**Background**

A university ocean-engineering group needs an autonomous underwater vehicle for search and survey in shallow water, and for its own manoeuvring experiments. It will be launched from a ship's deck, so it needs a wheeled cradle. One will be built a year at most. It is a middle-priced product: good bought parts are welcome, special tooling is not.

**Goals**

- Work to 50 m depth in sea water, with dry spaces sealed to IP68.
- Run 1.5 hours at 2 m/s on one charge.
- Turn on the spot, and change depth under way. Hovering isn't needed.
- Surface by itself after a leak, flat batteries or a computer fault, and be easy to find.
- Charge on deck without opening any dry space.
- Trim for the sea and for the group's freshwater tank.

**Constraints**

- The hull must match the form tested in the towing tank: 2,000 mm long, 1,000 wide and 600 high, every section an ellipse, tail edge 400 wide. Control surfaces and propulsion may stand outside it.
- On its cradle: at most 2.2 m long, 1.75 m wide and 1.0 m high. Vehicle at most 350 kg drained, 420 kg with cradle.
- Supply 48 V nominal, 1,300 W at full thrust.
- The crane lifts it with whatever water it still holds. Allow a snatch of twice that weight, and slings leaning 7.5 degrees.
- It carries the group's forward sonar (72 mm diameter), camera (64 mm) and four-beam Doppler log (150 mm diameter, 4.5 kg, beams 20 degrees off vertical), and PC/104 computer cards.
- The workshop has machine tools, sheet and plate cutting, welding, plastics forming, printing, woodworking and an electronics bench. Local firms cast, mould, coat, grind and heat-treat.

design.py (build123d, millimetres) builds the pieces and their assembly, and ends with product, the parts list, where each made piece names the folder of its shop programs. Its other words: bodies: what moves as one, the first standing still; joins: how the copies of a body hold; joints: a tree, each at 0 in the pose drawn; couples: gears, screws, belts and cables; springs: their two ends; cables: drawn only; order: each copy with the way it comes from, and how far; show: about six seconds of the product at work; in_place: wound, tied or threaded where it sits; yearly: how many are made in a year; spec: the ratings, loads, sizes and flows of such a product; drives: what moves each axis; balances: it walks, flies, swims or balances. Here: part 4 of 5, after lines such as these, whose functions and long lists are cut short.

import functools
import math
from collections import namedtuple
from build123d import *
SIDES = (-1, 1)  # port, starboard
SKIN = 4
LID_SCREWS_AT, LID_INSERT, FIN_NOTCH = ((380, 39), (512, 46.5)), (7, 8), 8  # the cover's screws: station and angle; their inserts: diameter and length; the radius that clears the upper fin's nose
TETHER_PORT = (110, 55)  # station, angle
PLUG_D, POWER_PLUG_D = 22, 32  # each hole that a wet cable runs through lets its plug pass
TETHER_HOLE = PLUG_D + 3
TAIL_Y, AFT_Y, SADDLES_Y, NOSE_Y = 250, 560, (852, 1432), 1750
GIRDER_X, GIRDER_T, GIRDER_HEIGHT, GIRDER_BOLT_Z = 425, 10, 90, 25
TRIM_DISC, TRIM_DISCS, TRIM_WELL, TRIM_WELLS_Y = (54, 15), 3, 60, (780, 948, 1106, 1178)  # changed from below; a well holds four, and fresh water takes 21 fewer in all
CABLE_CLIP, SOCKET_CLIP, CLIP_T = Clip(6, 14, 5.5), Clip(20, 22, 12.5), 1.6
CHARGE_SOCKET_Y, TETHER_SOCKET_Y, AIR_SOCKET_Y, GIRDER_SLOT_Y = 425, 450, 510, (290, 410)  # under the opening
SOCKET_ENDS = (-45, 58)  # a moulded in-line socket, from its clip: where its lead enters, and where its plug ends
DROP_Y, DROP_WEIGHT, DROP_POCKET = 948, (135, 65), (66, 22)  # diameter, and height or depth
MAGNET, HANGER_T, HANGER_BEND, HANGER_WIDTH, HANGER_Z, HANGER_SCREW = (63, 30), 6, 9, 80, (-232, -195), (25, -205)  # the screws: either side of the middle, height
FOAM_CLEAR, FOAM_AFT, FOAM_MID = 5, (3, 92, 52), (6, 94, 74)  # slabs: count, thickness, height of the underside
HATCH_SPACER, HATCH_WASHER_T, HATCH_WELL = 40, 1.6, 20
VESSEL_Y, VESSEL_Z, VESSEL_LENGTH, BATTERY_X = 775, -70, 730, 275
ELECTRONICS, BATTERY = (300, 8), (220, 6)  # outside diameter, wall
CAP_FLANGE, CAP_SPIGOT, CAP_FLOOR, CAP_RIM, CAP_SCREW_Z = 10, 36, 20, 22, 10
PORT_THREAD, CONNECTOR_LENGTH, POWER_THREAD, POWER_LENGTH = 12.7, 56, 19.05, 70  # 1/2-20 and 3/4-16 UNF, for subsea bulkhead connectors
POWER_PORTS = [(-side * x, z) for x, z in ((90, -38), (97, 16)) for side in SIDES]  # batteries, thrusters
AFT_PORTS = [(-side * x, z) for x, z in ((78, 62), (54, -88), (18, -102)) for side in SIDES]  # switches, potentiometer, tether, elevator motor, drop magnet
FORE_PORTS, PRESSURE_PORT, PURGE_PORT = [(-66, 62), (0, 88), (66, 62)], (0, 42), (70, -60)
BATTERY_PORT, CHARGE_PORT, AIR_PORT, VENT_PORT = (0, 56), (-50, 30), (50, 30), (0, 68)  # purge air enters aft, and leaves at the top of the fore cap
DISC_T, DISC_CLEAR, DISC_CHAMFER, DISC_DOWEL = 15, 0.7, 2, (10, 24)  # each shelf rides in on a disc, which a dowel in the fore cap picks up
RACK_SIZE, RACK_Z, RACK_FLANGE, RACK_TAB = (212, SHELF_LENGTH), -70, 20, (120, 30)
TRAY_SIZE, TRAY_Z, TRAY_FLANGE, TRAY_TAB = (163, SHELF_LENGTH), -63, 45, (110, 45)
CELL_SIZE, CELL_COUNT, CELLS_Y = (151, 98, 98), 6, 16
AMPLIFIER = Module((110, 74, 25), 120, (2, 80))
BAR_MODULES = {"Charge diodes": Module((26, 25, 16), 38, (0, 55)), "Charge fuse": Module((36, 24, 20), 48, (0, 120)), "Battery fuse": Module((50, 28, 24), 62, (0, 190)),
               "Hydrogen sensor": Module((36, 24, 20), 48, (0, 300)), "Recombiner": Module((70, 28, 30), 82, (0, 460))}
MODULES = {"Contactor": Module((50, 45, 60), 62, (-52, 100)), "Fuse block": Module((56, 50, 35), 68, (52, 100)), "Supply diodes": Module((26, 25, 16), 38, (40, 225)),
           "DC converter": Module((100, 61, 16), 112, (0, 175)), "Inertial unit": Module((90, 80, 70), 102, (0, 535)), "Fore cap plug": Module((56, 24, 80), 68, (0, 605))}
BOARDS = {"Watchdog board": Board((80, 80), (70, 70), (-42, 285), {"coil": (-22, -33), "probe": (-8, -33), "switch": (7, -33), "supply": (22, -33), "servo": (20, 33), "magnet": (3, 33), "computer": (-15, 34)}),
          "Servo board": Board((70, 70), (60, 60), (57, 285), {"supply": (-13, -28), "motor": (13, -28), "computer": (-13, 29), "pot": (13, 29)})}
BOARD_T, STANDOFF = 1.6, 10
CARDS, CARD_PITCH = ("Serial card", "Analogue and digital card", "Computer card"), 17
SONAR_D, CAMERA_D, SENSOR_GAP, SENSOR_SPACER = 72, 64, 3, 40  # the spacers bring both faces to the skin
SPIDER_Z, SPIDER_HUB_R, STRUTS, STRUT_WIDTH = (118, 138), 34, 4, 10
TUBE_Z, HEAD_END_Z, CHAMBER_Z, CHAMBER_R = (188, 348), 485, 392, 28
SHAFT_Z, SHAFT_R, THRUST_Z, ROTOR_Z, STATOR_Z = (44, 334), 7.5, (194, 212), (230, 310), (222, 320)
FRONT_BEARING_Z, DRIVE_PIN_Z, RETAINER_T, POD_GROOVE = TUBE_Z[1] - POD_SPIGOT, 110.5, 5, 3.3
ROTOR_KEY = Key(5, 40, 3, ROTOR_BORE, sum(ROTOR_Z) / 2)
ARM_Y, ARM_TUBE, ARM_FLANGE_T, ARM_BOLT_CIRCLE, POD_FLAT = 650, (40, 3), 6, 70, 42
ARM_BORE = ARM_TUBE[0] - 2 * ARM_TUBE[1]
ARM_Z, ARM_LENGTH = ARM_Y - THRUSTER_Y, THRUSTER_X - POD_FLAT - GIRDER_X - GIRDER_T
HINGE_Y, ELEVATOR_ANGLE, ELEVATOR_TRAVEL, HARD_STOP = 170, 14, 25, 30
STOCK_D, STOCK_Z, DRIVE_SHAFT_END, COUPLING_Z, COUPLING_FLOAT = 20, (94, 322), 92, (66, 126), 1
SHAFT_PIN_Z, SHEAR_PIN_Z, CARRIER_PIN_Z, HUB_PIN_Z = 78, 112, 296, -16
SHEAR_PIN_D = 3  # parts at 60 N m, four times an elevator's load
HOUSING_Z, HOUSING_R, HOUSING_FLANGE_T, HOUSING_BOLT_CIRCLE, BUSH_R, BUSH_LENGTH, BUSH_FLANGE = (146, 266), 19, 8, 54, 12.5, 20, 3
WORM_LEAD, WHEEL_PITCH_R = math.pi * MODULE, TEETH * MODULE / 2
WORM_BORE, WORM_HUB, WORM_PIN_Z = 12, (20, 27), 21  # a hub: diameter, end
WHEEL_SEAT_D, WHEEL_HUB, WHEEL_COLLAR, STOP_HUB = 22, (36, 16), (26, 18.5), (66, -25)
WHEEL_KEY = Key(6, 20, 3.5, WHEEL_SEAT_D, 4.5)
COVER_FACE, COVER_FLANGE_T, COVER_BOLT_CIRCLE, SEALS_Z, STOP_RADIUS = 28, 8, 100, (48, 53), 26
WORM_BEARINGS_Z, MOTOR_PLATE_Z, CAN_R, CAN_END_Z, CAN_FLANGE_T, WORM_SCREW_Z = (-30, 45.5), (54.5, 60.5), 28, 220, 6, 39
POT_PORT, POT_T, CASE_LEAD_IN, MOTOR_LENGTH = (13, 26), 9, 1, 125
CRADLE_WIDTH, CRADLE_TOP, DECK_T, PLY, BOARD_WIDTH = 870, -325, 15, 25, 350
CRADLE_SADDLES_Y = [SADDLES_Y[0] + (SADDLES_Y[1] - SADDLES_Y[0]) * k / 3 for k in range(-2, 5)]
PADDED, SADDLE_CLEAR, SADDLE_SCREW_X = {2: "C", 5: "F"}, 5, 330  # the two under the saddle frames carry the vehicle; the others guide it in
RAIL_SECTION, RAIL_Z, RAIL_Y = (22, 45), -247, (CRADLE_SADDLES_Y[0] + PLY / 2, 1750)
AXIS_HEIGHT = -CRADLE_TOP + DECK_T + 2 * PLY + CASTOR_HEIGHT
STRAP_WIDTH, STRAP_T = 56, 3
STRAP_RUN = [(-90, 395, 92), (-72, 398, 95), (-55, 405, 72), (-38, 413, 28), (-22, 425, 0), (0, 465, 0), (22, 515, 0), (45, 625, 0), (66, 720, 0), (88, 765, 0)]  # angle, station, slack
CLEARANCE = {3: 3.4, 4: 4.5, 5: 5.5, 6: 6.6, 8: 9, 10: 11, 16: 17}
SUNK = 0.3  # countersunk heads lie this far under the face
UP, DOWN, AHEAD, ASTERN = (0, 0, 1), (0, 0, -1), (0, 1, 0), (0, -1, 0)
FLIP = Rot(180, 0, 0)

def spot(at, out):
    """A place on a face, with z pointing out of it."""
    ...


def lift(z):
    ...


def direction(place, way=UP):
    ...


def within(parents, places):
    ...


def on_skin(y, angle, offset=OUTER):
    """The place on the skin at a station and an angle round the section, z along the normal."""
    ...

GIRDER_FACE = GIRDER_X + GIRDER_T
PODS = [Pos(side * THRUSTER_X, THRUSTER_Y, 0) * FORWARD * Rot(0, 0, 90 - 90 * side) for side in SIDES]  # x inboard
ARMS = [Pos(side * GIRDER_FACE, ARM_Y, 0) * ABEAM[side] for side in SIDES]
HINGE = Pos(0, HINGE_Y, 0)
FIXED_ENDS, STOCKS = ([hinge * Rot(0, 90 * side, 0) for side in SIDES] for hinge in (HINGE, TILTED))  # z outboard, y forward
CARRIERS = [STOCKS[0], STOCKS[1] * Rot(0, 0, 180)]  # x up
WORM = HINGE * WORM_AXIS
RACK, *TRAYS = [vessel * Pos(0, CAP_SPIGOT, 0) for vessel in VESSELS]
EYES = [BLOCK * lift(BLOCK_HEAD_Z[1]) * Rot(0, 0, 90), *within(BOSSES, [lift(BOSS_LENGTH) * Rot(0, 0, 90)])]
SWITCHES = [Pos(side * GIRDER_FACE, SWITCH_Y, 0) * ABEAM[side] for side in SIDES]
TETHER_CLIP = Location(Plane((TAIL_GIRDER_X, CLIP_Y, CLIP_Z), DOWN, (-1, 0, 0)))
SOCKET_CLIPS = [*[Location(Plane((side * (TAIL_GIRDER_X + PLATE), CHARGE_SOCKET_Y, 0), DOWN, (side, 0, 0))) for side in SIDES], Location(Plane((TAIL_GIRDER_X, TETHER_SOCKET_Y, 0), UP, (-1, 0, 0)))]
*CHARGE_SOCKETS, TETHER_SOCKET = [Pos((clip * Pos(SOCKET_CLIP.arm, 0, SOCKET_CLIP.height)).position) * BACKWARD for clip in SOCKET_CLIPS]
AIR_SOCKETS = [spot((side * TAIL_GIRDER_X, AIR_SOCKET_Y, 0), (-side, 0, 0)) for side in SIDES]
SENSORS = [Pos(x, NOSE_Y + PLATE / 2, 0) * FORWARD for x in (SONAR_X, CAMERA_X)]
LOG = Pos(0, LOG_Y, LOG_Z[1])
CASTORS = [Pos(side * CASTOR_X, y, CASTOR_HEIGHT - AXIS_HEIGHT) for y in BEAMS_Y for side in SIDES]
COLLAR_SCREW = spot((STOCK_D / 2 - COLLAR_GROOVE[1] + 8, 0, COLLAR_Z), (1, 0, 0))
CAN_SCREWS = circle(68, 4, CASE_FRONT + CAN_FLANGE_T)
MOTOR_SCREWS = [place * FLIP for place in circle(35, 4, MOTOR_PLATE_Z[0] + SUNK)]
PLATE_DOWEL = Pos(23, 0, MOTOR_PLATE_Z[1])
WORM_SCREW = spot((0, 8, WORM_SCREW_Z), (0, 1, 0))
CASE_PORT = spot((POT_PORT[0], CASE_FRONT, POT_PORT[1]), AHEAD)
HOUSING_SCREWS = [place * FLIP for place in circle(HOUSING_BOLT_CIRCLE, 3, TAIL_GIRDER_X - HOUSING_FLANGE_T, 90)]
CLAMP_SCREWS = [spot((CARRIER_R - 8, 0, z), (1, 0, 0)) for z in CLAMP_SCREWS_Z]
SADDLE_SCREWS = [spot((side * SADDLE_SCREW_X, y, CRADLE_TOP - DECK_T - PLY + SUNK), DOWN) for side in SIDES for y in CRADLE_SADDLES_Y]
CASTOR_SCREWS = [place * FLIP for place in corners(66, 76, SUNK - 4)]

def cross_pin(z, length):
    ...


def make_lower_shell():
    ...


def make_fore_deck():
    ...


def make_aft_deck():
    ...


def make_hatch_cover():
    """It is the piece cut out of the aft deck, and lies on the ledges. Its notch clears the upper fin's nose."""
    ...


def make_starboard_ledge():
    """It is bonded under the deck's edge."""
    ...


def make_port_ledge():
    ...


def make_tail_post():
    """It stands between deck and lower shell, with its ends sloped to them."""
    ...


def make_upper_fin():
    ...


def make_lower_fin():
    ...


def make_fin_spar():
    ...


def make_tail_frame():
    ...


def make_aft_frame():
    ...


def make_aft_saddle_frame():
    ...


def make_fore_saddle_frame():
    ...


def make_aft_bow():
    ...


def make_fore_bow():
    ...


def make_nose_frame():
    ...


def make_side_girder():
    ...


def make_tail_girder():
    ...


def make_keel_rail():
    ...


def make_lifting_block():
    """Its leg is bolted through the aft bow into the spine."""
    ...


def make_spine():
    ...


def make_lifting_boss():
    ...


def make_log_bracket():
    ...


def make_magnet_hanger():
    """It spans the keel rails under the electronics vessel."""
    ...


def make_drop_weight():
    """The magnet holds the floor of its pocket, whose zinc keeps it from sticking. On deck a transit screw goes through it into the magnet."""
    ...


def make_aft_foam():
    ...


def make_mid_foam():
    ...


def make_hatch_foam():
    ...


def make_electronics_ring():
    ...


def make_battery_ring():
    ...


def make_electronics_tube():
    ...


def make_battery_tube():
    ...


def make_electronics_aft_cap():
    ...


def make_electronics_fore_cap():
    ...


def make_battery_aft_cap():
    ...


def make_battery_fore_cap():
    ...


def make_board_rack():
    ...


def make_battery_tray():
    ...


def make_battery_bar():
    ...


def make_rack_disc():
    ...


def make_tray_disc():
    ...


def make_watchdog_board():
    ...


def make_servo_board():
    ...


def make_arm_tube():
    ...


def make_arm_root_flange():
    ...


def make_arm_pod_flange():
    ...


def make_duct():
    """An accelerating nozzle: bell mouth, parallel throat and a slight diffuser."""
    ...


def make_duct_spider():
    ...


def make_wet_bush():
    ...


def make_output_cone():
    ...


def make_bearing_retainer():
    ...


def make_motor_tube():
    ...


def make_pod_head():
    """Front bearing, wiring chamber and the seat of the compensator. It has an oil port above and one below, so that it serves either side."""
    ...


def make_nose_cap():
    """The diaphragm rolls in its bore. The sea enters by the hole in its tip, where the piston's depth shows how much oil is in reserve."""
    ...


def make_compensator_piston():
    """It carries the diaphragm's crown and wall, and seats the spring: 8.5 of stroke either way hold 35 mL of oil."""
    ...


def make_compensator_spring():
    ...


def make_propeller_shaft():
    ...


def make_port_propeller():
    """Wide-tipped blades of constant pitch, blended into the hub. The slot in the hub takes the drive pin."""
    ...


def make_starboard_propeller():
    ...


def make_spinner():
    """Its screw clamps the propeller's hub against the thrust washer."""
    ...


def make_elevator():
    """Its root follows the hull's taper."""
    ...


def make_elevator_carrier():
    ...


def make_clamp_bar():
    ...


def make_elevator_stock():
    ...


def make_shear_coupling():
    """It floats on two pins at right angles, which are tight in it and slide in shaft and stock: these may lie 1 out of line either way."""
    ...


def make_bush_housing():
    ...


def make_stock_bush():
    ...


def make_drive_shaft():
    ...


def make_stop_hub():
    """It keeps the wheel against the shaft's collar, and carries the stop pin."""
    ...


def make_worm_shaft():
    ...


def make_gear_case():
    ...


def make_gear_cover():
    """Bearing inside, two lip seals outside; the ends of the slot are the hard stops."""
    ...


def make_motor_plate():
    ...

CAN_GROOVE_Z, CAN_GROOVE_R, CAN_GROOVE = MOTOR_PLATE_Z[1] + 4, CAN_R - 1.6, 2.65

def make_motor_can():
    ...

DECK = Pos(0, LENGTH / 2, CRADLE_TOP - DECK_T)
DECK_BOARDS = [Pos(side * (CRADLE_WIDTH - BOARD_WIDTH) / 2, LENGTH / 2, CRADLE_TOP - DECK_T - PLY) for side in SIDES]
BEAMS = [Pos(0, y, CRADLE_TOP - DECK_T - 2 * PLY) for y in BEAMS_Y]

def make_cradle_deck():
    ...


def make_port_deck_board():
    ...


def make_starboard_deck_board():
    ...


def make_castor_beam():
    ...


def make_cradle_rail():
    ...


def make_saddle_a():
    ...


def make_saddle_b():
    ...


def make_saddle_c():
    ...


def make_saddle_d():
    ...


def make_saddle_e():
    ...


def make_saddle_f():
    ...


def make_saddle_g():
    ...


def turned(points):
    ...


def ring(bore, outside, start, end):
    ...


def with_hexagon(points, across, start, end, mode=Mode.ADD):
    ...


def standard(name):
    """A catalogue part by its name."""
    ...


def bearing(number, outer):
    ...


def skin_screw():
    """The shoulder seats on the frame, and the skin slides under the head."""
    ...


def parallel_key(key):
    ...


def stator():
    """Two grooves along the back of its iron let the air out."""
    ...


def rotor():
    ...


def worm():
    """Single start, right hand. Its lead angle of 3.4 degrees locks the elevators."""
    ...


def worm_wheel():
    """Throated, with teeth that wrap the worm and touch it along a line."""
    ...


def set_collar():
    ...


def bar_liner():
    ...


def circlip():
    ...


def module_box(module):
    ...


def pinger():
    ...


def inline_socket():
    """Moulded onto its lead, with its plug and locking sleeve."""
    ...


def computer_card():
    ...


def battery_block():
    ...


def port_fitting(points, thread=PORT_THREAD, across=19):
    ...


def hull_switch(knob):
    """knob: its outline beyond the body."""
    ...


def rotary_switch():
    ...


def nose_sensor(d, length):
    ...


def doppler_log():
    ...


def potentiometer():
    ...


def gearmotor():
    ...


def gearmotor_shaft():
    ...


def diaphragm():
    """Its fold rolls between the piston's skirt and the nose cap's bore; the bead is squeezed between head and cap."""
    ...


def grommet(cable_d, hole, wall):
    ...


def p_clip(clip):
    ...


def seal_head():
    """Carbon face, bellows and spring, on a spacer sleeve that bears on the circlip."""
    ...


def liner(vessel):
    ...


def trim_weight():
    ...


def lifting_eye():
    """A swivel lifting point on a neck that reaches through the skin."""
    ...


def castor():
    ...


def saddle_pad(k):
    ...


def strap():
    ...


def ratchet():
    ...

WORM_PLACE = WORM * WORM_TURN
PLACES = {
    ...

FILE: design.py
    "Hub pin": [STOCKS[1] * cross_pin(HUB_PIN_Z, 60)], "Worm pin": [WORM_PLACE * cross_pin(WORM_PIN_Z, 20)], "Stop pin": [STOCKS[1] * Pos(0, STOP_RADIUS, -COVER_FACE - 4)],
    "Worm set screw, thread lock": [WORM_PLACE * WORM_SCREW], "Motor screw, thread lock": within([WORM], MOTOR_SCREWS), "Plate dowel": [WORM * PLATE_DOWEL * lift(-10)],
    "Can seal": [WORM * lift(CAN_GROOVE_Z + CAN_GROOVE / 2)], "Can screw": within([WORM], CAN_SCREWS), "Drive connector": [WORM * lift(CAN_END_Z), HINGE * CASE_PORT],
    "Stock bush": within(FIXED_ENDS, [lift(HOUSING_Z[0]) * FLIP, lift(HOUSING_Z[1])]), "Housing screw": within(FIXED_ENDS, HOUSING_SCREWS),
    "Shaft pin": within(STOCKS, [cross_pin(SHAFT_PIN_Z, 30)]), "Shear pin": within(STOCKS, [Rot(0, 0, 90) * cross_pin(SHEAR_PIN_Z, 30)]), "Carrier pin": within(CARRIERS, [cross_pin(CARRIER_PIN_Z, 45)]),
    "Clamp screw, thread lock": within(CARRIERS, CLAMP_SCREWS), "Collar screw, thread lock": within(STOCKS, [COLLAR_SCREW]),
    "Cradle deck": [DECK], "Port deck board": DECK_BOARDS[:1], "Starboard deck board": DECK_BOARDS[1:], "Castor beam": BEAMS, "Castor": CASTORS,
    "Cradle rail": [Pos(side * (CRADLE_WIDTH - RAIL_SECTION[0]) / 2, sum(RAIL_Y) / 2, RAIL_Z) for side in SIDES],
    "Saddle screw": SADDLE_SCREWS, "Castor screw": within(CASTORS, CASTOR_SCREWS),
    **{f"Saddle pad {letter}": [Pos(0, CRADLE_SADDLES_Y[k], 0)] for k, letter in PADDED.items()},
    "Tether grommet": [on_skin(*TETHER_PORT)], "Arm grommet": within(ARMS, [lift(-GIRDER_T) * FLIP]),
    "Strap ratchet": [on_skin(STRAP_RUN[-1][1], 90) * lift(STRAP_T - 0.3)],
}

CATALOGUE = {
    "ISO10642 M4x12": ("Retainer screw, thread lock", "Motor screw, thread lock"),
    "ISO10642 M5x16": ("Tube screw, thread lock",),
    "ISO7380 M5x16": ("Post screw, locking patch", "Hatch cover screw, locking patch"),
    "ISO7380 M6x16": ("Hanger screw, thread lock",),
    "ISO7380 M8x16": ("Magnet screw, thread lock",),
    "ISO4017 M6x70": ("Trim screw, locking patch",),
    "ISO10642 M5x30": ("Duct screw, locking patch",),
    "ISO4762 M3x8": ("Board screw", "Potentiometer screw"),
    "ISO4762 M3x55": ("Card screw",),
    "ISO4762 M4x10": ("Module screw, thread lock", "Amplifier screw, thread lock", "Fuse screw, thread lock", "Pinger screw, thread lock"),
    "ISO4762 M5x10": ("Small anode screw, locking patch",),
    "ISO4762 M5x12": ("Rack screw, thread lock", "Tray screw, thread lock", "Clip screw"),
    "ISO4762 M5x16": ("Cover screw", "Can screw", "Electronics cap screw", "Battery cap screw", "Disc screw"),
    "ISO4762 M5x20": ("Nose screw, thread lock", "Housing screw"),
    "ISO4762 M5x25": ("Spider screw, thread lock",),
    "ISO4762 M6x16": ("Keel screw, thread lock", "Pod screw, thread lock", "Weight screw, thread lock", "Anode screw", "Vessel anode screw", "Bracket screw, thread lock"),
    "ISO4762 M6x10": ("Oil plug",),
    "ISO4762 M6x12": ("Log screw, thread lock",),
    "ISO4762 M6x25": ("Nose weight screw, thread lock", "Spinner screw, locking patch"),
    "ISO4762 M6x65": ("Sensor screw",),
    "ISO4762 M6x30": ("Clamp screw, thread lock",),
    "ISO4762 M6x50": ("Hatch screw, locking patch",),
    "ISO4762 M6x130": ("Tie screw",),
    "ISO4762 M8x16": ("Arm screw, thread lock",),
    "ISO4762 M8x25": ("Girder screw",),
    "ISO4762 M8x30": ("Tail screw",),
    "ISO4762 M8x40": ("Bow screw, thread lock",),
    "ISO4762 M8x55": ("Transit screw",),
    "ISO4762 M10x35": ("Spine screw, thread lock",),
    "ISO4762 M10x60": ("Block screw, thread lock",),
    "ISO4762 M16x30": ("Boss screw, thread lock",),
    "ISO4026 M4x5": ("Worm set screw, thread lock",),
    "ISO4026 M5x12": ("Fin set screw, locking patch",),
    "ISO4026 M6x8": ("Collar screw, thread lock",),
    "ISO2338 3x10": ("Plate dowel",),
    f"ISO2338 {SHEAR_PIN_D}x30": ("Shear pin",),
    "ISO2338 4x20": ("Worm pin",),
    "ISO2338 5x30": ("Shaft pin", "Drive pin"),
    "ISO2338 5x45": ("Carrier pin",),
    "ISO2338 8x24": ("Stop pin",),
    "ISO2338 8x60": ("Hub pin",),
    "ISO2338 8x30": ("Fin dowel",),
    "ISO2338 {}x{}".format(*DISC_DOWEL): ("Disc dowel",),
    "ROD M10x920": ("Tie rod",),
    "ISO7089 M10": ("Rod washer",),
    "ISO7089 M12": ("Thrust washer",),
    "CLINCH M4": ("Module nut",),
    "CLINCH M6": ("Trim nut", "Hanger nut"),
    "ISO7040 M6": ("Tie nut",),
    "ISO7040 M10": ("Rod nut",),
    "STANDOFF M3x10": ("Standoff",),
    "WOOD 6x50": ("Castor screw",),
    "WOOD 6x80": ("Saddle screw",),
}
STANDARD = {name: size for size, names in CATALOGUE.items() for name in names}


def copies(name, piece=None):
    piece = piece or standard(STANDARD[name])
    return [lift(AXIS_HEIGHT) * place * piece for place in PLACES[name]]


# ---------------------------------------------------------------- cables

def world(place, point=(0, 0, 0)):
    return [round(v, 2) for v in (lift(AXIS_HEIGHT) * place * Pos(point)).position]


def cable(d, colour, points, place=Location()):
    """Through the points; where one is a Location the cable leaves a plug there along its z."""
    spots = [Vector(world(p) if isinstance(p, Location) else world(place, p)) for p in points]
    ways = [after - before for before, after in zip(spots[:1] + spots, spots[1:] + spots[-1:])]
    for k, sign in ((0, 1), (-1, -1)):
        if isinstance(points[k], Location):
            ways[k] = direction(points[k]) * sign
    return {"d": d, "finish": f"{colour} plastic", "through": [["hull", list(at), [round(v, 3) for v in way.normalized()]] for at, way in zip(spots, ways)]}


def plugs(name, length):
    return [place * lift(length) for place in PLACES[name]]


def terminal(board, name):
    return PLACES[board][0] * Pos(*BOARDS[board].terminals[name], BOARD_T)


def wet_cables():
    aft, fore, charge, (motor, pot) = (plugs(name, CONNECTOR_LENGTH) for name in ("Aft connector", "Fore connector", "Charge connector", "Drive connector"))
    battery, power, thruster, pod = (plugs(name, POWER_LENGTH) for name in ("Battery connector", "Power connector", "Thruster connector", "Pod connector"))
    back = lambda socket, depth=CAP_FLOOR - 1: socket * lift(-depth) * FLIP
    port, deck, clip = on_skin(*TETHER_PORT), 3 - AXIS_HEIGHT, (TETHER_CLIP * Pos(CABLE_CLIP.arm, 0, CABLE_CLIP.height)).position
    under = HANGER_Z[0] - 4
    cables = [cable(6, "black", [aft[4], (-16, 670, -162), (0, AFT_Y, -100), (0, 490, -55), motor]),
              cable(6, "black", [aft[2], (-52, 660, -145), (-45, AFT_Y, -100), (-30, 450, 5), (8, 350, 26), pot]),
              cable(6, "white", [aft[3], (58, 685, -148), (105, 620, -75), (165, AFT_Y, 2), (202, 525, 21), back(TETHER_SOCKET, -SOCKET_ENDS[0])]),
              cable(5, "black", [aft[5], (28, 702, -182), (70, 700, -215), (112, 770, -234), (144, 830, under), (144, 866, under), (90, 892, under),
                                 spot((MAGNET[0] / 2 * 0.6, DROP_Y - MAGNET[0] / 2 * 0.8, under), (0.6, -0.8, 0))]),
              cable(6, "white", [TETHER_SOCKET * lift(SOCKET_ENDS[1]), (208, 362, 15), *[clip + (0, y, 0) for y in (22, 9, -9)], (213, 284, 16), (185, 266, 24), (158, TAIL_Y - 10, 32), (135, HINGE_Y, 42),
                                 (port * lift(-22)).position, port.position, (port * lift(22)).position,
                                 (165, 20, 80), (170, -35, 0), (170, -45, -250), (140, -100, -450), (90, -230, deck), (-20, -520, deck)]),
              cable(8, "black", [fore[0], (-62, 1590, 6), (-42, 1628, 26), (-10, 1643, 16), LOG * lift(25)]),
              cable(8, "black", [fore[1], (0, 1590, 36), (0, 1640, 52), (0, 1682, 14), SENSORS[0] * lift(SENSOR_SPACER - 45) * FLIP]),
              cable(8, "black", [fore[2], (80, 1595, -8), (142, 1660, -3), SENSORS[1] * lift(SENSOR_SPACER - 45) * FLIP])]
    for k, side in enumerate(SIDES):
        mirrored = lambda *points: [(side * x, y, z) for x, y, z in points]
        air = plugs("Purge inlet", 30)[k]
        cables += [cable(12, "black", [battery[k], *mirrored((258, 672, -16), (185, 650, -45), (108, 672, -100)), power[k]]),
                   cable(10, "black", [thruster[k], *mirrored((104, 660, -40), (150, 605, 0), (215, 590, 22), (262, 615, 30), (300, 655, 25), (350, 655, 5), (GIRDER_X - 30, ARM_Y, 0), (GIRDER_FACE + 5, ARM_Y, 0)), pod[k]]),
                   cable(6, "black", [aft[k], *mirrored((92, 695, 8), (180, 680, 28), (310, 692, 30), (368, 730, 18), (386, 776, 4)), SWITCHES[k] * lift(-22) * FLIP]),
                   cable(6, "yellow", [charge[k], (charge[k].position.X, 690, -52), *mirrored((285, 610, -62), (292, AFT_Y, -46), (264, 505, -26)), back(CHARGE_SOCKETS[k], -SOCKET_ENDS[0])]),
                   cable(10, "grey", [air, (air.position.X, 695, -40), *mirrored((325, 630, -32), (340, AFT_Y, -12), (305, AIR_SOCKET_Y + 8, 0)), back(AIR_SOCKETS[k])]),  # braided PTFE hose for the purge air
                   cable(6, "black", [(POD_FLAT + 1 - CAP_FLOOR, 0, ARM_Z), (4, 0, ARM_Z - 10), (6, 0, ARM_Z - 30), (20, 0, CHAMBER_Z + 8), (22, 0, CHAMBER_Z - 10), (22, 0, FRONT_BEARING_Z + 2), (25, 0, STATOR_Z[1])], PODS[k])]
    stud = CAN_END_Z + 1 - CAP_FLOOR
    return cables + [cable(5, "black", [(0, 0, stud), (0, 0, MOTOR_PLATE_Z[1] + MOTOR_LENGTH)], WORM),
                     cable(2, "grey", [(0, -3, stud), (0, -10, stud - 6), (0, -17, stud), (0, -17, CAN_END_Z - 11)], WORM),
                     cable(3, "black", [CASE_PORT.position - (0, CAP_FLOOR - 1, 0), (POT_PORT[0], 36, POT_PORT[1]), (14, 23, 21), (COVER_FACE - POT_T, 15, 13)], HINGE)]


def battery_leads():
    """Four blocks in series for 48 V and two for 24 V in each vessel, each string through the fuse holder. The charger's cores join them there, by way of the diodes and their own fuses."""
    post = lambda side, k, above=0: (side * 50, CELLS_Y + (k + 0.5) * CELL_SIZE[1], TRAY_Z + CELL_SIZE[2] + 6 + above)
    end = lambda name, side, x=0: (x, BAR_MODULES[name].at[1] + side * BAR_MODULES[name].size[0] / 2, level + 4)
    level = BATTERY_PORT[1]
    main, charge = (0, -1, level), (-CHARGE_PORT[0], -1, CHARGE_PORT[1])
    links = [[post(side, k), post(side, k + 0.5, 18), post(side, k + 1)] for side, k in ((1, 0), (-1, 1), (1, 2), (1, 4))]
    minus = [[post(-1, k), (x, post(0, k)[1] - 25, z), (x, 35, z), (x / 4, 14, level + 10), main] for k, x, z in ((0, -38, 58), (4, -36, 76))]
    plus = [[post(-1, k), (x - 25, post(0, k)[1] - 30, z), (x - 16, 290, 82), (x, 245, level + 14), end("Battery fuse", 1, x)] for k, x, z in ((3, -7, 64), (5, 7, 86))]
    fused = [[end("Battery fuse", -1, x), (x, 150, level + 15), (x, 120, level + 20), (x, 45, level + 16), (x / 2, 16, level + 8), main] for x in (-9, -3)]
    charging = [lead for x in (5, 10) for lead in ([charge, (42, 14, 46), (x + 10, 26, level + 2), end("Charge diodes", -1, x)],
                                                   [end("Charge diodes", 1, x), end("Charge fuse", -1, x)], [end("Charge fuse", 1, x), end("Battery fuse", -1, x)])]
    charging += [[main, (20, 10, 54), (42, 10, 42), charge]]
    sensing = [[end("Hydrogen sensor", -1, 6), (22, 255, 62), (30, 190, 62), (36, 60, 60), (52, 16, 45), charge],
               [(0, 3, 12 - BATTERY[0] / 2), (-45, 9, -82), (-72, 3, -70), (-88, 4, -45), (-78, 8, 20), (-30, 7, 52), main]]
    return [cable(d, colour, points, tray) for tray in TRAYS for d, colour, leads in ((5, "red", links + minus + plus + fused), (3, "blue", charging), (2, "grey", sensing)) for points in leads]


def rack_leads():
    aft = [(-x, -1, z) for x, z in POWER_PORTS + AFT_PORTS]
    dog, servo = ({name: terminal(board, name) for name in BOARDS[board].terminals} for board in BOARDS)
    top, plug = RACK_Z + 3 * CARD_PITCH, MODULES["Fore cap plug"]
    socket = lambda x: [(x, 520, 22), (x, 572, 14), (x, plug.at[1] - plug.size[1] / 2, 3)]
    power = [[aft[0], (-84, 34, -40), (-40, 64, -42), (15, 64, -46), (38, 75, -50)], [aft[1], (87, 30, -42), (70, 56, -50), (66, 75, -50)], *[[(24, y, -50), (-27, y, -50)] for y in (90, 110)],
             [(-45, 77.5, -25), (-42, 50, -14), (-40, 25, -8)], [(-52, 90, -10), (-50, 80, 30), (-42, 50, 62), (-40, 25, 68)],
             [(-48, 25, 22), (-58, 48, 20), (-86, 48, 17), (-97, 22, 16), aft[2]], [(45, 25, 60), (55, 52, 52), (86, 50, 26), (97, 22, 16), aft[3]]]
    supply = [*[[(x + 10, 115, -35), (x + 8, 160, -24), (x, 205, -34), (x, 220, -54)] for x in (35, 45)], [(40, 212.5, -62), (40, 205.5, -62)], [(33, 230, -54), (15, 232, -38), (-10, 240, -42), dog["supply"]],
              [dog["magnet"], (-34, 305, -25), (-14, 200, 15), (2, 100, -10), (2, 60, -45), (3, 49, RACK_Z), (14, 28, -96), aft[9]], [(-60, 110, -10), (-64, 150, 5), (-68, 220, -20), dog["coil"]],
              [dog["servo"], (-8, 322, -30), (32, 270, -30), servo["supply"]], [(30, 195, -54), (22, 240, -10), (15, 340, -5), (15, 385, top)],
              [servo["motor"], (72, 235, -20), (60, 140, -15), (8, 75, -25), (0, 55, RACK_Z), (-12, 30, -98), aft[8]], [(30, 150, -54), (72, 135, 5), (78, 50, 58), aft[5]],
              [(12, 155, -54), (2, 215, 5), (-15, 400, 30), *socket(-20)], [(22, 155, -54), (18, 215, 20), (15, 400, 35), *socket(20)]]
    signal = [[dog["switch"], (-60, 215, 0), (-78, 100, 55), aft[4]], [dog["probe"], (-28, 215, -20), (-8, 110, -25), (-3, 58, -58), (-3, 58, -80), (0, 75, -90)],
              [dog["probe"], (-20, 200, -10), (4, 140, -30), (24, 112, -45)],
              [dog["computer"], (-52, 345, -25), (-35, 370, -5), (-25, 385, top)], [servo["computer"], (42, 330, -25), (32, 368, -5), (25, 385, top)],
              [servo["pot"], (62, 305, 10), (-10, 150, 5), (-7, 56, -35), (-7, 49, RACK_Z), (-30, 30, -88), aft[6]], [(0, 385, top), (5, 340, 25), (10, 130, 10), (7, 56, -35), (7, 49, RACK_Z), (30, 30, -88), aft[7]],
              [(-8, 385, top), (-8, 340, 20), (-5, 100, 20), (0, 25, 20)], [(8, 385, top), (8, 335, 40), (5, 100, 80), (0, 25, 80)], [(0, 455, top), (0, 472, -5), (0, 495, -15)],
              *[[(2 * x, 455, top), (2 * x, 478, 8), *socket(x)] for x in (-12, -4, 4, 12)]]
    # The fore cap's leads join in a loop of 350, which pays out through the disc's window and is unplugged there
    joint = (0, 595, 72)
    loop = [[(0, plug.at[1], RACK_Z + plug.size[2]), (-8, 595, 42), (-45, 555, 62), (-40, 505, 85), (10, 495, 98), (30, 540, 88), joint]]
    tails = [[joint, (0.7 * x, 628, z), (x, VESSEL_LENGTH - 2 * CAP_SPIGOT + 1, z)] for x, z in (*FORE_PORTS, PRESSURE_PORT)]
    return [cable(d, colour, points, RACK) for d, colour, leads in ((6, "red", power), (4, "blue", supply), (3, "grey", signal + tails), (7, "grey", loop)) for points in leads]


def bridle():
    """Lifting rope, stowed along the back."""
    run = [(1640, 20), (1540, 45), (1350, 64), (1100, 76), (920, 80)]  # station, angle
    return [cable(10, "dark brown", [EYES[1 + k] * lift(50) * Rot(-90, 0, 0), *[(on_skin(y, 90 - side * (90 - a)) * lift(6)).position for y, a in run], EYES[0] * lift(50) * Rot(90 * side, 0, 0)])
            for k, side in enumerate(SIDES)]


# ---------------------------------------------------------------- order of assembly

def named(*names, share=(0, 1)):
    """The copies of these pieces; share (k, n): the k-th of n equal lots of each."""
    k, n = share
    return [f"{name}-{i + 1}" for name in names for count in [len(PLACES[name]) // n] for i in range(k * count, (k + 1) * count)]


def put(name, travel=60, way=UP, share=(0, 1), singly=False):
    """Steps that bring a piece's copies in from a direction of their own. A tuple of names is one bought unit."""
    names, steps = name if isinstance(name, tuple) else (name,), {}
    for unit in zip(*(named(part, share=share) for part in names)):
        side = [round(v, 5) + 0 for v in direction(PLACES[names[0]][int(unit[0].split("-")[-1]) - 1], way)]
        steps.setdefault((*side, unit if singly or len(unit) > 1 else 0), {"put": [], "from": side, "travel": travel})["put"].extend(unit)
    return list(steps.values())


def group(name, steps, side, travel):
    return [{"group": name, "steps": steps}, {"put": [f"@{name}"], "from": [round(v, 5) + 0 for v in side], "travel": travel}]


def rings(name):
    return f"{name} inner ring", f"{name} outer ring"


def thruster_steps(k):
    fit = functools.partial(put, share=(k, 2))
    shaft = fit("Propeller shaft") + put(rings("Thrust bearing"), 180, DOWN, (2 * k + 1, 4)) + put(rings("Thrust bearing"), 180, DOWN, (2 * k, 4)) + fit("Shaft circlip", 160, DOWN) + fit("Seal head", 140, DOWN)
    head = fit("Pod head") + put("Pod seal", 30, DOWN, (2 * k + 1, 4)) + fit(rings("Front bearing"), 20, DOWN) + fit("Pod connector", 25)
    return (fit("Output cone") + fit("Seal seat", 20, DOWN) + put("Pod seal", 20, UP, (2 * k, 4)) + group(f"shaft {k + 1}", shaft, AHEAD, 180) + fit("Bearing retainer", 130) + fit("Retainer screw, thread lock", 20)
            + fit("Rotor key", 10, AHEAD) + fit("Thruster rotor", 110) + group(f"stator {k + 1}", fit("Motor tube") + fit("Thruster stator", 130), AHEAD, 160) + group(f"pod head {k + 1}", head, AHEAD, 40) + fit("Tube screw, thread lock", 20)
            + fit("Compensator diaphragm", 30) + fit("Compensator piston", 30) + fit("Compensator spring", 30) + fit("Nose cap", 30) + fit("Nose screw, thread lock", 50)
            + fit("Oil fill valve", 20) + fit("Plug seal", 10) + fit("Oil plug", 20) + put("Small anode", 10, UP, (k, 4)) + put("Small anode screw, locking patch", 15, UP, (k, 4))
            + group(f"spider {k + 1}", fit("Duct spider") + fit("Wet bush", 20), ASTERN, 100) + fit("Spider screw, thread lock", 35) + fit("Thrust washer", 80, DOWN) + fit("Drive pin", 35, DOWN)
            + put(("Port propeller", "Starboard propeller")[k], 80, DOWN) + fit("Spinner", 20, DOWN) + fit("Spinner screw, locking patch", 45) + fit("Duct", 150, DOWN) + fit("Duct screw, locking patch", 35))


def elevator_drive_steps():
    wheel = put("Drive shaft") + put("Wheel key", 10, AHEAD) + put("Worm wheel", 120, DOWN) + put("Stop hub", 100, DOWN) + put("Hub pin", 65, DOWN) + put("Stop pin", 30, DOWN)
    motor = (put(("Elevator gearmotor", "Gearmotor shaft")) + put("Motor plate", 35, DOWN) + put("Motor screw, thread lock", 15)
             + group("worm", put("Worm shaft") + put("Worm", 65, DOWN) + put("Worm pin", 25, DOWN) + put(rings("Worm front bearing"), 15), ASTERN, 30) + put("Worm set screw, thread lock", 10))
    can = put("Motor can") + put("Drive leak probe", 160) + put("Can seal", 15, DOWN)
    steps = put("Gear case") + put(rings("Worm rear bearing"), 110) + group("wheel", wheel, (1, 0, 0), 190) + group("motor", motor, AHEAD, 110)
    steps[-1].update(lead=WORM_LEAD, at=world(WORM))
    for k, side in enumerate(SIDES):
        cover = put("Gear cover", share=(k, 2)) + put(rings("Wheel bearing"), 15, DOWN, (k, 2)) + put("Lip seal", 15, UP, (k, 2), singly=True) + put("Cover seal", 15, DOWN, (k, 2))
        if side > 0:
            cover += put(("Potentiometer", "Potentiometer rotor"), 15, DOWN) + put("Potentiometer screw", 15)
        steps += group(f"cover {k + 1}", cover, (side, 0, 0), 130)
    return (steps + put("Cover screw", 20) + put("Plate dowel", 25) + group("can", can, AHEAD, 135) + put("Can screw", 20) + put("Drive connector", 25)
            + put("Shear coupling", 30) + put("Shaft pin", 35, DOWN))


def anode_steps(vessel):
    return put("Vessel anode", 70, UP, (vessel, 3)) + put("Vessel anode screw", 70, UP, (vessel, 3))


def electronics_steps():
    rack = put("Board rack") + put("Standoff", 15, DOWN) + put("Module nut", 10) + put("Leak probe", 10, DOWN) + put("Rack disc", 10) + put("Disc screw", 20, UP, (0, 3))
    fore = (put("Electronics fore cap") + put("Disc dowel", 20, UP, (0, 3)) + put("Fore connector", 25) + put("Pressure sensor", 25) + put("Purge valve", 25)
            + put("Electronics seal", 25, UP, (1, 2), singly=True))
    return (put("Electronics aft cap") + put("Aft connector", 25) + put("Power connector", 25) + put("Thruster connector", 25) + put("Electronics seal", 25, UP, (0, 2), singly=True)
            + put("Thruster amplifier", 10) + put("Amplifier screw, thread lock", 35)
            + group("rack", rack, AHEAD, 40) + put("Rack screw, thread lock", 20) + [step for name in (*MODULES, *BOARDS, *CARDS) for step in put(name, 10)]
            + put("Module screw, thread lock", 15) + put("Board screw", 12) + put("Card screw", 60) + group("electronics tube", put("Electronics tube") + put("Electronics liner", 60, DOWN) + put("Electronics ring", 30, DOWN), AHEAD, 700)
            + group("electronics fore cap", fore, AHEAD, 45) + put("Electronics cap screw", 20) + anode_steps(0))


def battery_steps(k):
    fit = functools.partial(put, share=(k, 2))
    tray = fit("Battery tray") + fit("Tray disc", 10) + put("Disc screw", 20, UP, (k + 1, 3))
    bar = fit("Battery bar") + fit("Bar liner", 10, DOWN) + [step for name in BAR_MODULES for step in fit(name, 15)] + fit("Fuse screw, thread lock", 15)
    fore = fit("Battery fore cap") + put("Disc dowel", 20, UP, (k + 1, 3)) + fit("Vent valve", 25) + put("Battery seal", 25, UP, (2 * k + 1, 4), singly=True)
    return (fit("Battery aft cap") + fit("Battery connector", 25) + fit("Charge connector", 25) + fit("Purge inlet", 25) + fit("Battery leak probe", 10) + put("Battery seal", 25, UP, (2 * k, 4), singly=True)
            + group(f"tray {k + 1}", tray, AHEAD, 20) + fit("Tray screw, thread lock", 20) + fit("Battery", 50, singly=True) + group(f"bar {k + 1}", bar, UP, 15) + fit("Tie screw", 135) + fit("Tie nut", 20)
            + group(f"battery tube {k + 1}", fit("Battery tube") + fit("Battery liner", 60, DOWN) + fit("Battery ring", 30, DOWN), AHEAD, 700)
            + group(f"battery fore cap {k + 1}", fore, AHEAD, 45) + fit("Battery cap screw", 20) + anode_steps(k + 1))


def vehicle_steps():
    steps = put("Side girder", share=(0, 2))
    for name in ("Aft frame", "Aft saddle frame", "Fore saddle frame", "Nose frame"):
        steps += put(name, 60, (1, 0, 0))
    steps += (put("Side girder", 60, (1, 0, 0), (1, 2)) + put("Girder screw", 30) + put("Keel rail", 30, AHEAD) + put("Trim nut", 10) + put("Hanger nut", 10) + put("Keel screw, thread lock", 20)
              + group("hanger", put("Magnet hanger") + put("Drop magnet", 10, DOWN) + put("Magnet screw, thread lock", 20), DOWN, 100) + put("Hanger screw, thread lock", 20)
              + put("Trim weight", 50, DOWN) + put("Weight screw, thread lock", 20) + put("Nose weight screw, thread lock", 30)
              + put("Lifting boss", 20) + put("Boss screw, thread lock", 35) + put("Anode", 20) + put("Anode screw", 30) + put("Cut-off switch", 30) + put("Computer switch", 30) + put("Arm grommet", 20)
              + put("Tail girder", 20, ASTERN) + put("Tail screw", 35, UP, (0, 3)) + put("Tail frame", 200) + put("Tail screw", 35, UP, (1, 3)) + put("Tether clip", 15) + put("Purge coupling", 25))
    for k, (socket, clip) in enumerate(zip(named("Charge socket", "Tether socket"), SOCKET_CLIPS)):
        steps += group(f"socket {k + 1}", [{"put": [socket]}, {"put": named("Socket clip", share=(k, 3)), "from": AHEAD, "travel": 55}], direction(clip), 15)
    steps += put("Clip screw", 15, singly=True)
    for k, side in enumerate(SIDES):
        housing = put("Bush housing", share=(k, 2)) + put("Stock bush", 25, UP, (k, 2))
        steps += group(f"bush housing {k + 1}", housing, (-side, 0, 0), 60)
    steps += put("Housing screw", 60, singly=True) + group("elevator drive", elevator_drive_steps(), ASTERN, 220) + put("Tail screw", 35, UP, (2, 3)) + put("Fin spar", 25)
    for k, side in enumerate(SIDES):
        fit = functools.partial(put, share=(k, 2))
        arm = fit("Arm tube") + fit("Arm root flange", 10, DOWN) + fit("Arm pod flange", 10)
        elevator = (fit("Elevator stock") + fit("Elevator carrier") + fit("Carrier pin", 50, DOWN) + fit("Elevator", 30, (-side, 0, 0)) + fit("Clamp bar", 30, (1, 0, 0)) + fit("Clamp screw, thread lock", 40)
                    + put("Small anode", 10, UP, (k + 2, 4)) + put("Small anode screw, locking patch", 15, UP, (k + 2, 4)))
        steps += (fit("Stock collar", 40, (-side, 0, 0)) + group(f"elevator {k + 1}", elevator, (side, 0, 0), 185) + fit("Collar screw, thread lock", 15) + fit("Shear pin", 35, DOWN)
                  + group(f"arm {k + 1}", arm, (side, 0, 0), 20) + fit("Arm screw, thread lock", 20, singly=True)
                  + group(f"thruster {k + 1}", thruster_steps(k), (side, 0, 0), 80) + fit("Pod screw, thread lock", 20))
    steps += (put("Sensor spacer", 50) + put("Sonar", 50) + put("Camera", 50) + put("Sensor screw", 75) + put("Pinger", 15) + put("Pinger screw, thread lock", 15)
              + put("Log bracket", 20, ASTERN) + put("Bracket screw, thread lock", 20) + put("Doppler log", 30, DOWN) + put("Log screw, thread lock", 20)
              + group("electronics", electronics_steps(), UP, 330))
    for k in range(2):
        steps += group(f"battery {k + 1}", battery_steps(k), UP, 280)
    # The foremost of the aft slabs slides in under the lifting block
    aft_foam = [{"put": named("Aft foam")[-1:], "path": [[0, -FOAM_AFT[1], 0], [0, 0, 250]]}] + put("Aft foam", 250, AHEAD, singly=True)[-2::-1]
    return (steps + put("Aft bow", 120) + put("Fore bow", 120) + put("Bow screw, thread lock", 45) + put("Mid foam", 260, AHEAD, singly=True) + put("Spine", 170) + put("Spine screw, thread lock", 40)
            + put("Lifting block", 60, ASTERN) + put("Block screw, thread lock", 65) + aft_foam + put("Tie rod", 930) + put("Rod washer", 30) + put("Rod nut", 30)
            + put("Lower shell", 320, DOWN) + put("Tail post", 20, UP, (0, 2)) + put("Tail post", 20, DOWN, (1, 2)) + put("Fore deck", 320) + group("aft deck", put("Aft deck") + put("Port ledge", 30, DOWN) + put("Starboard ledge", 30, DOWN) + put("Ledge insert", 15), UP, 280)
            + put("Skin screw, locking patch", 20) + put("Post screw, locking patch", 20) + put("Lifting eye", 35) + put("Tether grommet", 15)
            + put("Trim disc", 100, singly=True) + put("Trim screw, locking patch", 100) + put("Drop weight", 80, DOWN) + put("Transit screw", 60)
            + put("Hatch foam", 220) + put("Hatch spacer", 170) + put("Hatch washer", 130) + put("Hatch screw, locking patch", 180) + put("Hatch cover", 60) + put("Hatch cover screw, locking patch", 20)
            + [step for k, name in enumerate(("Upper fin", "Lower fin")) for step in group(name.lower(), put(name) + put("Fin dowel", 35, DOWN, (k, 2)), (UP, DOWN)[k], 120)] + put("Fin set screw, locking patch", 20))


def cradle_steps():
    return (put("Cradle deck") + [step for letter in "ABCDEFG" for step in put(f"Saddle {letter}", 20)] + put("Port deck board", 20, DOWN) + put("Starboard deck board", 20, DOWN) + put("Saddle screw", 85)
            + put("Castor beam", 20, DOWN) + put("Castor", 20, DOWN) + put("Castor screw", 55) + put("Cradle rail", 30, (-1, 0, 0), (0, 2)) + put("Cradle rail", 30, (1, 0, 0), (1, 2))
            + [step for letter in PADDED.values() for step in put(f"Saddle pad {letter}")])


if __name__ == "__main__":
    connector = port_fitting([(9, 12), (PLUG_D / 2, 12), (PLUG_D / 2, 38), (8, 38), (5, CONNECTOR_LENGTH), (0, CONNECTOR_LENGTH)])
    power_connector = port_fitting([(12, 12), (POWER_PLUG_D / 2, 12), (POWER_PLUG_D / 2, 46), (12, 46), (8, POWER_LENGTH), (0, POWER_LENGTH)], POWER_THREAD, 25)
    flat_probe = ring(0, 8, 0, 3)
    card, anode = computer_card(), turned([(3.3, 0), (30, 0), (30, 16, -6), (7, 16), (7, 8), (3.3, 8)])
    assembly = Compound(children=[
        *copies("Lower shell", make_lower_shell()),  # Lower shell
        *copies("Fore deck", make_fore_deck()),  # Fore deck
        *copies("Aft deck", make_aft_deck()),  # Aft deck
        *copies("Hatch cover", make_hatch_cover()),  # Hatch cover
        *copies("Port ledge", make_port_ledge()),  # Port ledge
        *copies("Starboard ledge", make_starboard_ledge()),  # Starboard ledge
        *copies("Tail post", make_tail_post()),  # Tail post
        *copies("Upper fin", make_upper_fin()),  # Upper fin
        *copies("Lower fin", make_lower_fin()),  # Lower fin
        *copies("Fin spar", make_fin_spar()),  # Fin spar
        *copies("Tail frame", make_tail_frame()),  # Tail frame
        *copies("Aft frame", make_aft_frame()),  # Aft frame
        *copies("Aft saddle frame", make_aft_saddle_frame()),  # Aft saddle frame
        *copies("Fore saddle frame", make_fore_saddle_frame()),  # Fore saddle frame
        *copies("Aft bow", make_aft_bow()),  # Aft bow
        *copies("Fore bow", make_fore_bow()),  # Fore bow
        *copies("Nose frame", make_nose_frame()),  # Nose frame
        *copies("Side girder", make_side_girder()),  # Side girder
        *copies("Tail girder", make_tail_girder()),  # Tail girder
        *copies("Keel rail", make_keel_rail()),  # Keel rail
        *copies("Lifting block", make_lifting_block()),  # Lifting block
        *copies("Spine", make_spine()),  # Spine
        *copies("Lifting boss", make_lifting_boss()),  # Lifting boss
        *copies("Log bracket", make_log_bracket()),  # Log bracket
        *copies("Magnet hanger", make_magnet_hanger()),  # Magnet hanger
        *copies("Drop weight", make_drop_weight()),  # Drop weight
        *copies("Aft foam", make_aft_foam()),  # Aft foam
        *copies("Mid foam", make_mid_foam()),  # Mid foam
        *copies("Hatch foam", make_hatch_foam()),  # Hatch foam
        *copies("Electronics tube", make_electronics_tube()),  # Electronics tube
        *copies("Battery tube", make_battery_tube()),  # Battery tube
        *copies("Electronics ring", make_electronics_ring()),  # Electronics ring
        *copies("Battery ring", make_battery_ring()),  # Battery ring
        *copies("Electronics aft cap", make_electronics_aft_cap()),  # Electronics aft cap
        *copies("Electronics fore cap", make_electronics_fore_cap()),  # Electronics fore cap
        *copies("Battery aft cap", make_battery_aft_cap()),  # Battery aft cap
        *copies("Battery fore cap", make_battery_fore_cap()),  # Battery fore cap
        *copies("Board rack", make_board_rack()),  # Board rack
        *copies("Battery tray", make_battery_tray()),  # Battery tray
        *copies("Battery bar", make_battery_bar()),  # Battery bar
        *copies("Rack disc", make_rack_disc()),  # Rack disc
        *copies("Tray disc", make_tray_disc()),  # Tray disc
        *copies("Watchdog board", make_watchdog_board()),  # Watchdog board
        *copies("Servo board", make_servo_board()),  # Servo board
        *copies("Arm tube", make_arm_tube()),  # Arm tube
        *copies("Arm root flange", make_arm_root_flange()),  # Arm root flange
        *copies("Arm pod flange", make_arm_pod_flange()),  # Arm pod flange
        *copies("Duct", make_duct()),  # Duct
        *copies("Duct spider", make_duct_spider()),  # Duct spider
        *copies("Wet bush", make_wet_bush()),  # Wet bush
        *copies("Output cone", make_output_cone()),  # Output cone
        *copies("Bearing retainer", make_bearing_retainer()),  # Bearing retainer
        *copies("Motor tube", make_motor_tube()),  # Motor tube
        *copies("Pod head", make_pod_head()),  # Pod head
        *copies("Nose cap", make_nose_cap()),  # Nose cap
        *copies("Compensator piston", make_compensator_piston()),  # Compensator piston
        *copies("Compensator spring", make_compensator_spring()),  # Compensator spring
        *copies("Propeller shaft", make_propeller_shaft()),  # Propeller shaft
        *copies("Port propeller", make_port_propeller()),  # Port propeller
        *copies("Starboard propeller", make_starboard_propeller()),  # Starboard propeller
        *copies("Spinner", make_spinner()),  # Spinner
        *copies("Elevator", make_elevator()),  # Elevator
        *copies("Elevator carrier", make_elevator_carrier()),  # Elevator carrier
        *copies("Clamp bar", make_clamp_bar()),  # Clamp bar
        *copies("Elevator stock", make_elevator_stock()),  # Elevator stock
        *copies("Shear coupling", make_shear_coupling()),  # Shear coupling
        *copies("Bush housing", make_bush_housing()),  # Bush housing
        *copies("Stock bush", make_stock_bush()),  # Stock bush
        *copies("Drive shaft", make_drive_shaft()),  # Drive shaft
        *copies("Stop hub", make_stop_hub()),  # Stop hub
        *copies("Worm shaft", make_worm_shaft()),  # Worm shaft
        *copies("Gear case", make_gear_case()),  # Gear case
        *copies("Gear cover", make_gear_cover()),  # Gear cover
        *copies("Motor plate", make_motor_plate()),  # Motor plate
        *copies("Motor can", make_motor_can()),  # Motor can
        *copies("Cradle deck", make_cradle_deck()),  # Cradle deck
        *copies("Port deck board", make_port_deck_board()),  # Port deck board
        *copies("Starboard deck board", make_starboard_deck_board()),  # Starboard deck board
        *copies("Castor beam", make_castor_beam()),  # Castor beam
        *copies("Cradle rail", make_cradle_rail()),  # Cradle rail
        *copies("Saddle A", make_saddle_a()),  # Saddle A
        *copies("Saddle B", make_saddle_b()),  # Saddle B
        *copies("Saddle C", make_saddle_c()),  # Saddle C
        *copies("Saddle D", make_saddle_d()),  # Saddle D
        *copies("Saddle E", make_saddle_e()),  # Saddle E
        *copies("Saddle F", make_saddle_f()),  # Saddle F
        *copies("Saddle G", make_saddle_g()),  # Saddle G
        *copies("Thruster stator", stator()),  # Thruster stator
        *copies("Thruster rotor", rotor()),  # Thruster rotor
        *copies("Rotor key", parallel_key(ROTOR_KEY)),  # Rotor key
        *copies("Seal seat", ring(2 * SHAFT_R + 0.6, 26.1, SPIDER_Z[1], SPIDER_Z[1] + 8)),  # Seal seat
        *copies("Seal head", seal_head()),  # Seal head
        *copies("Shaft circlip", circlip()),  # Shaft circlip
        *copies("Compensator diaphragm", diaphragm()),  # Compensator diaphragm
        *copies("Oil fill valve", with_hexagon([(0, -10), (3, -10), (3, 0), (4, 0), (4, 14, 1), (0, 14)], 10, 0, 5)),  # Oil fill valve
        *copies("Thrust bearing inner ring", bearing("7002", False)),  # Thrust bearing inner ring
        *copies("Thrust bearing outer ring", bearing("7002", True)),  # Thrust bearing outer ring
        *copies("Front bearing inner ring", bearing("6000", False)),  # Front bearing inner ring
        *copies("Front bearing outer ring", bearing("6000", True)),  # Front bearing outer ring
        *copies("Wheel bearing inner ring", bearing("6804", False)),  # Wheel bearing inner ring
        *copies("Wheel bearing outer ring", bearing("6804", True)),  # Wheel bearing outer ring
        *copies("Worm rear bearing inner ring", bearing("7000", False)),  # Worm rear bearing inner ring
        *copies("Worm rear bearing outer ring", bearing("7000", True)),  # Worm rear bearing outer ring
        *copies("Worm front bearing inner ring", bearing("7002", False)),  # Worm front bearing inner ring
        *copies("Worm front bearing outer ring", bearing("7002", True)),  # Worm front bearing outer ring
        *copies("Elevator gearmotor", gearmotor()),  # Elevator gearmotor
        *copies("Gearmotor shaft", gearmotor_shaft()),  # Gearmotor shaft
        *copies("Worm", worm()),  # Worm
        *copies("Worm wheel", worm_wheel()),  # Worm wheel
        *copies("Wheel key", parallel_key(WHEEL_KEY)),  # Wheel key
        *copies("Stock collar", set_collar()),  # Stock collar
        *copies("Potentiometer", potentiometer()),  # Potentiometer
        *copies("Potentiometer rotor", ring(WHEEL_SEAT_D - 0.04, 30, COVER_FACE - POT_T, COVER_FACE - 1)),  # Potentiometer rotor
        *copies("Lip seal", ring(STOCK_D, 30.2, 0, 5)),  # Lip seal
        *copies("Battery", battery_block()),  # Battery
        *copies("Battery fuse", module_box(BAR_MODULES["Battery fuse"])),  # Battery fuse
        *copies("Charge fuse", module_box(BAR_MODULES["Charge fuse"])),  # Charge fuse
        *copies("Charge diodes", module_box(BAR_MODULES["Charge diodes"])),  # Charge diodes
        *copies("Hydrogen sensor", module_box(BAR_MODULES["Hydrogen sensor"])),  # Hydrogen sensor
        *copies("Recombiner", module_box(BAR_MODULES["Recombiner"])),  # Recombiner
        *copies("Bar liner", bar_liner()),  # Bar liner

        *copies("Thruster amplifier", module_box(AMPLIFIER)),  # Thruster amplifier
        *copies("Contactor", module_box(MODULES["Contactor"])),  # Contactor
        *copies("Fuse block", module_box(MODULES["Fuse block"])),  # Fuse block
        *copies("Supply diodes", module_box(MODULES["Supply diodes"])),  # Supply diodes
        *copies("DC converter", module_box(MODULES["DC converter"])),  # DC converter
        *copies("Inertial unit", module_box(MODULES["Inertial unit"])),  # Inertial unit
        *copies("Fore cap plug", module_box(MODULES["Fore cap plug"])),  # Fore cap plug
        *copies("Serial card", card),  # Serial card
        *copies("Analogue and digital card", card),  # Analogue and digital card
        *copies("Computer card", card),  # Computer card
        *copies("Leak probe", turned([(0, -64), (3, -64), (3, -6), (10, -6), (10, 0), (0, 0)])),  # Leak probe
        *copies("Battery leak probe", flat_probe),  # Battery leak probe
        *copies("Drive leak probe", flat_probe),  # Drive leak probe
        *copies("Aft connector", connector),  # Aft connector
        *copies("Fore connector", connector),  # Fore connector
        *copies("Battery connector", power_connector),  # Battery connector
        *copies("Power connector", power_connector),  # Power connector
        *copies("Thruster connector", power_connector),  # Thruster connector
        *copies("Pod connector", power_connector),  # Pod connector
        *copies("Charge connector", connector),  # Charge connector
        *copies("Drive connector", connector),  # Drive connector
        *copies("Charge socket", inline_socket()),  # Charge socket
        *copies("Tether socket", inline_socket()),  # Tether socket
        *copies("Purge inlet", port_fitting([(9, 14), (6, 14), (6, 30), (0, 30)])),  # Purge inlet
        *copies("Purge coupling", port_fitting([(9, 14), (11, 14), (11, 40, 2), (0, 40)])),  # Purge coupling
        *copies("Pressure sensor", port_fitting([(9, 45, 2), (0, 45)])),  # Pressure sensor
        *copies("Vent valve", port_fitting([(9, 20, 2), (0, 20)])),  # Vent valve
        *copies("Purge valve", port_fitting([(9, 20, 2), (0, 20)])),  # Purge valve
        *copies("Cut-off switch", hull_switch([(20, 0), (20, 18, -10), (0, 18)])),  # Cut-off switch
        *copies("Computer switch", rotary_switch()),  # Computer switch
        *copies("Sonar", nose_sensor(SONAR_D, 195)),  # Sonar
        *copies("Camera", nose_sensor(CAMERA_D, 195)),  # Camera
        *copies("Sensor spacer", ring(6.4, 10, 0, SENSOR_SPACER)),  # Sensor spacer
        *copies("Ledge insert", ring(5, LID_INSERT[0], -SUNK - LID_INSERT[1], -SUNK)),  # Ledge insert
        *copies("Doppler log", doppler_log()),  # Doppler log
        *copies("Pinger", pinger()),  # Pinger
        *copies("Drop magnet", ring(8, MAGNET[0], 0, MAGNET[1])),  # Drop magnet
        *copies("Electronics liner", liner(ELECTRONICS)),  # Electronics liner
        *copies("Battery liner", liner(BATTERY)),  # Battery liner
        *copies("Tether grommet", grommet(CABLE_CLIP.bore, TETHER_HOLE, SKIN + 1)),  # Tether grommet
        *copies("Arm grommet", grommet(10, ARM_BORE, GIRDER_T)),  # Arm grommet
        *copies("Trim weight", trim_weight()),  # Trim weight
        *copies("Trim disc", ring(CLEARANCE[6], TRIM_DISC[0], 0, TRIM_DISC[1])),  # Trim disc
        *copies("Anode", anode),  # Anode
        *copies("Vessel anode", anode),  # Vessel anode
        *copies("Small anode", turned([(2.75, 0), (15, 0), (15, 9, -4), (5.5, 9), (5.5, 4), (2.75, 4)])),  # Small anode
        *copies("Hatch spacer", ring(6.4, 10, 0, HATCH_SPACER)),  # Hatch spacer
        *copies("Hatch washer", ring(6.4, 18, 0, HATCH_WASHER_T)),  # Hatch washer
        *copies("Plug seal", ring(6.7, 11, 0, 1)),  # Plug seal
        *copies("Tether clip", p_clip(CABLE_CLIP)),  # Tether clip
        *copies("Socket clip", p_clip(SOCKET_CLIP)),  # Socket clip
        *copies("Lifting eye", lifting_eye()),  # Lifting eye
        *copies("Castor", castor()),  # Castor
        *copies("Saddle pad C", saddle_pad(2)),  # Saddle pad C
        *copies("Saddle pad F", saddle_pad(5)),  # Saddle pad F
        *copies("Strap", strap()),  # Strap
        *copies("Strap ratchet", ratchet()),  # Strap ratchet
        *copies("Skin screw, locking patch", skin_screw()),  # Skin screw, locking patch
        *copies("Post screw, locking patch"),  # Post screw, locking patch
        *copies("Hatch cover screw, locking patch"),  # Hatch cover screw, locking patch
        *copies("Trim screw, locking patch"),  # Trim screw, locking patch
        *copies("Small anode screw, locking patch"),  # Small anode screw, locking patch
        *copies("Disc screw"),  # Disc screw
        *copies("Collar screw, thread lock"),  # Collar screw, thread lock
        *copies("Retainer screw, thread lock"),  # Retainer screw, thread lock
        *copies("Motor screw, thread lock"),  # Motor screw, thread lock
        *copies("Tube screw, thread lock"),  # Tube screw, thread lock
        *copies("Electronics cap screw"),  # Electronics cap screw
        *copies("Battery cap screw"),  # Battery cap screw
        *copies("Duct screw, locking patch"),  # Duct screw, locking patch
        *copies("Board screw"),  # Board screw
        *copies("Potentiometer screw"),  # Potentiometer screw
        *copies("Card screw"),  # Card screw
        *copies("Module screw, thread lock"),  # Module screw, thread lock
        *copies("Amplifier screw, thread lock"),  # Amplifier screw, thread lock
        *copies("Rack screw, thread lock"),  # Rack screw, thread lock
        *copies("Tray screw, thread lock"),  # Tray screw, thread lock
        *copies("Cover screw"),  # Cover screw
        *copies("Can screw"),  # Can screw
        *copies("Nose screw, thread lock"),  # Nose screw, thread lock
        *copies("Housing screw"),  # Housing screw
        *copies("Spider screw, thread lock"),  # Spider screw, thread lock
        *copies("Tie screw"),  # Tie screw
        *copies("Fuse screw, thread lock"),  # Fuse screw, thread lock
        *copies("Clip screw"),  # Clip screw
        *copies("Hatch screw, locking patch"),  # Hatch screw, locking patch
        *copies("Vessel anode screw"),  # Vessel anode screw
        *copies("Oil plug"),  # Oil plug
        *copies("Keel screw, thread lock"),  # Keel screw, thread lock
        *copies("Pod screw, thread lock"),  # Pod screw, thread lock
        *copies("Weight screw, thread lock"),  # Weight screw, thread lock
        *copies("Nose weight screw, thread lock"),  # Nose weight screw, thread lock
        *copies("Anode screw"),  # Anode screw
        *copies("Bracket screw, thread lock"),  # Bracket screw, thread lock
        *copies("Log screw, thread lock"),  # Log screw, thread lock
        *copies("Sensor screw"),  # Sensor screw
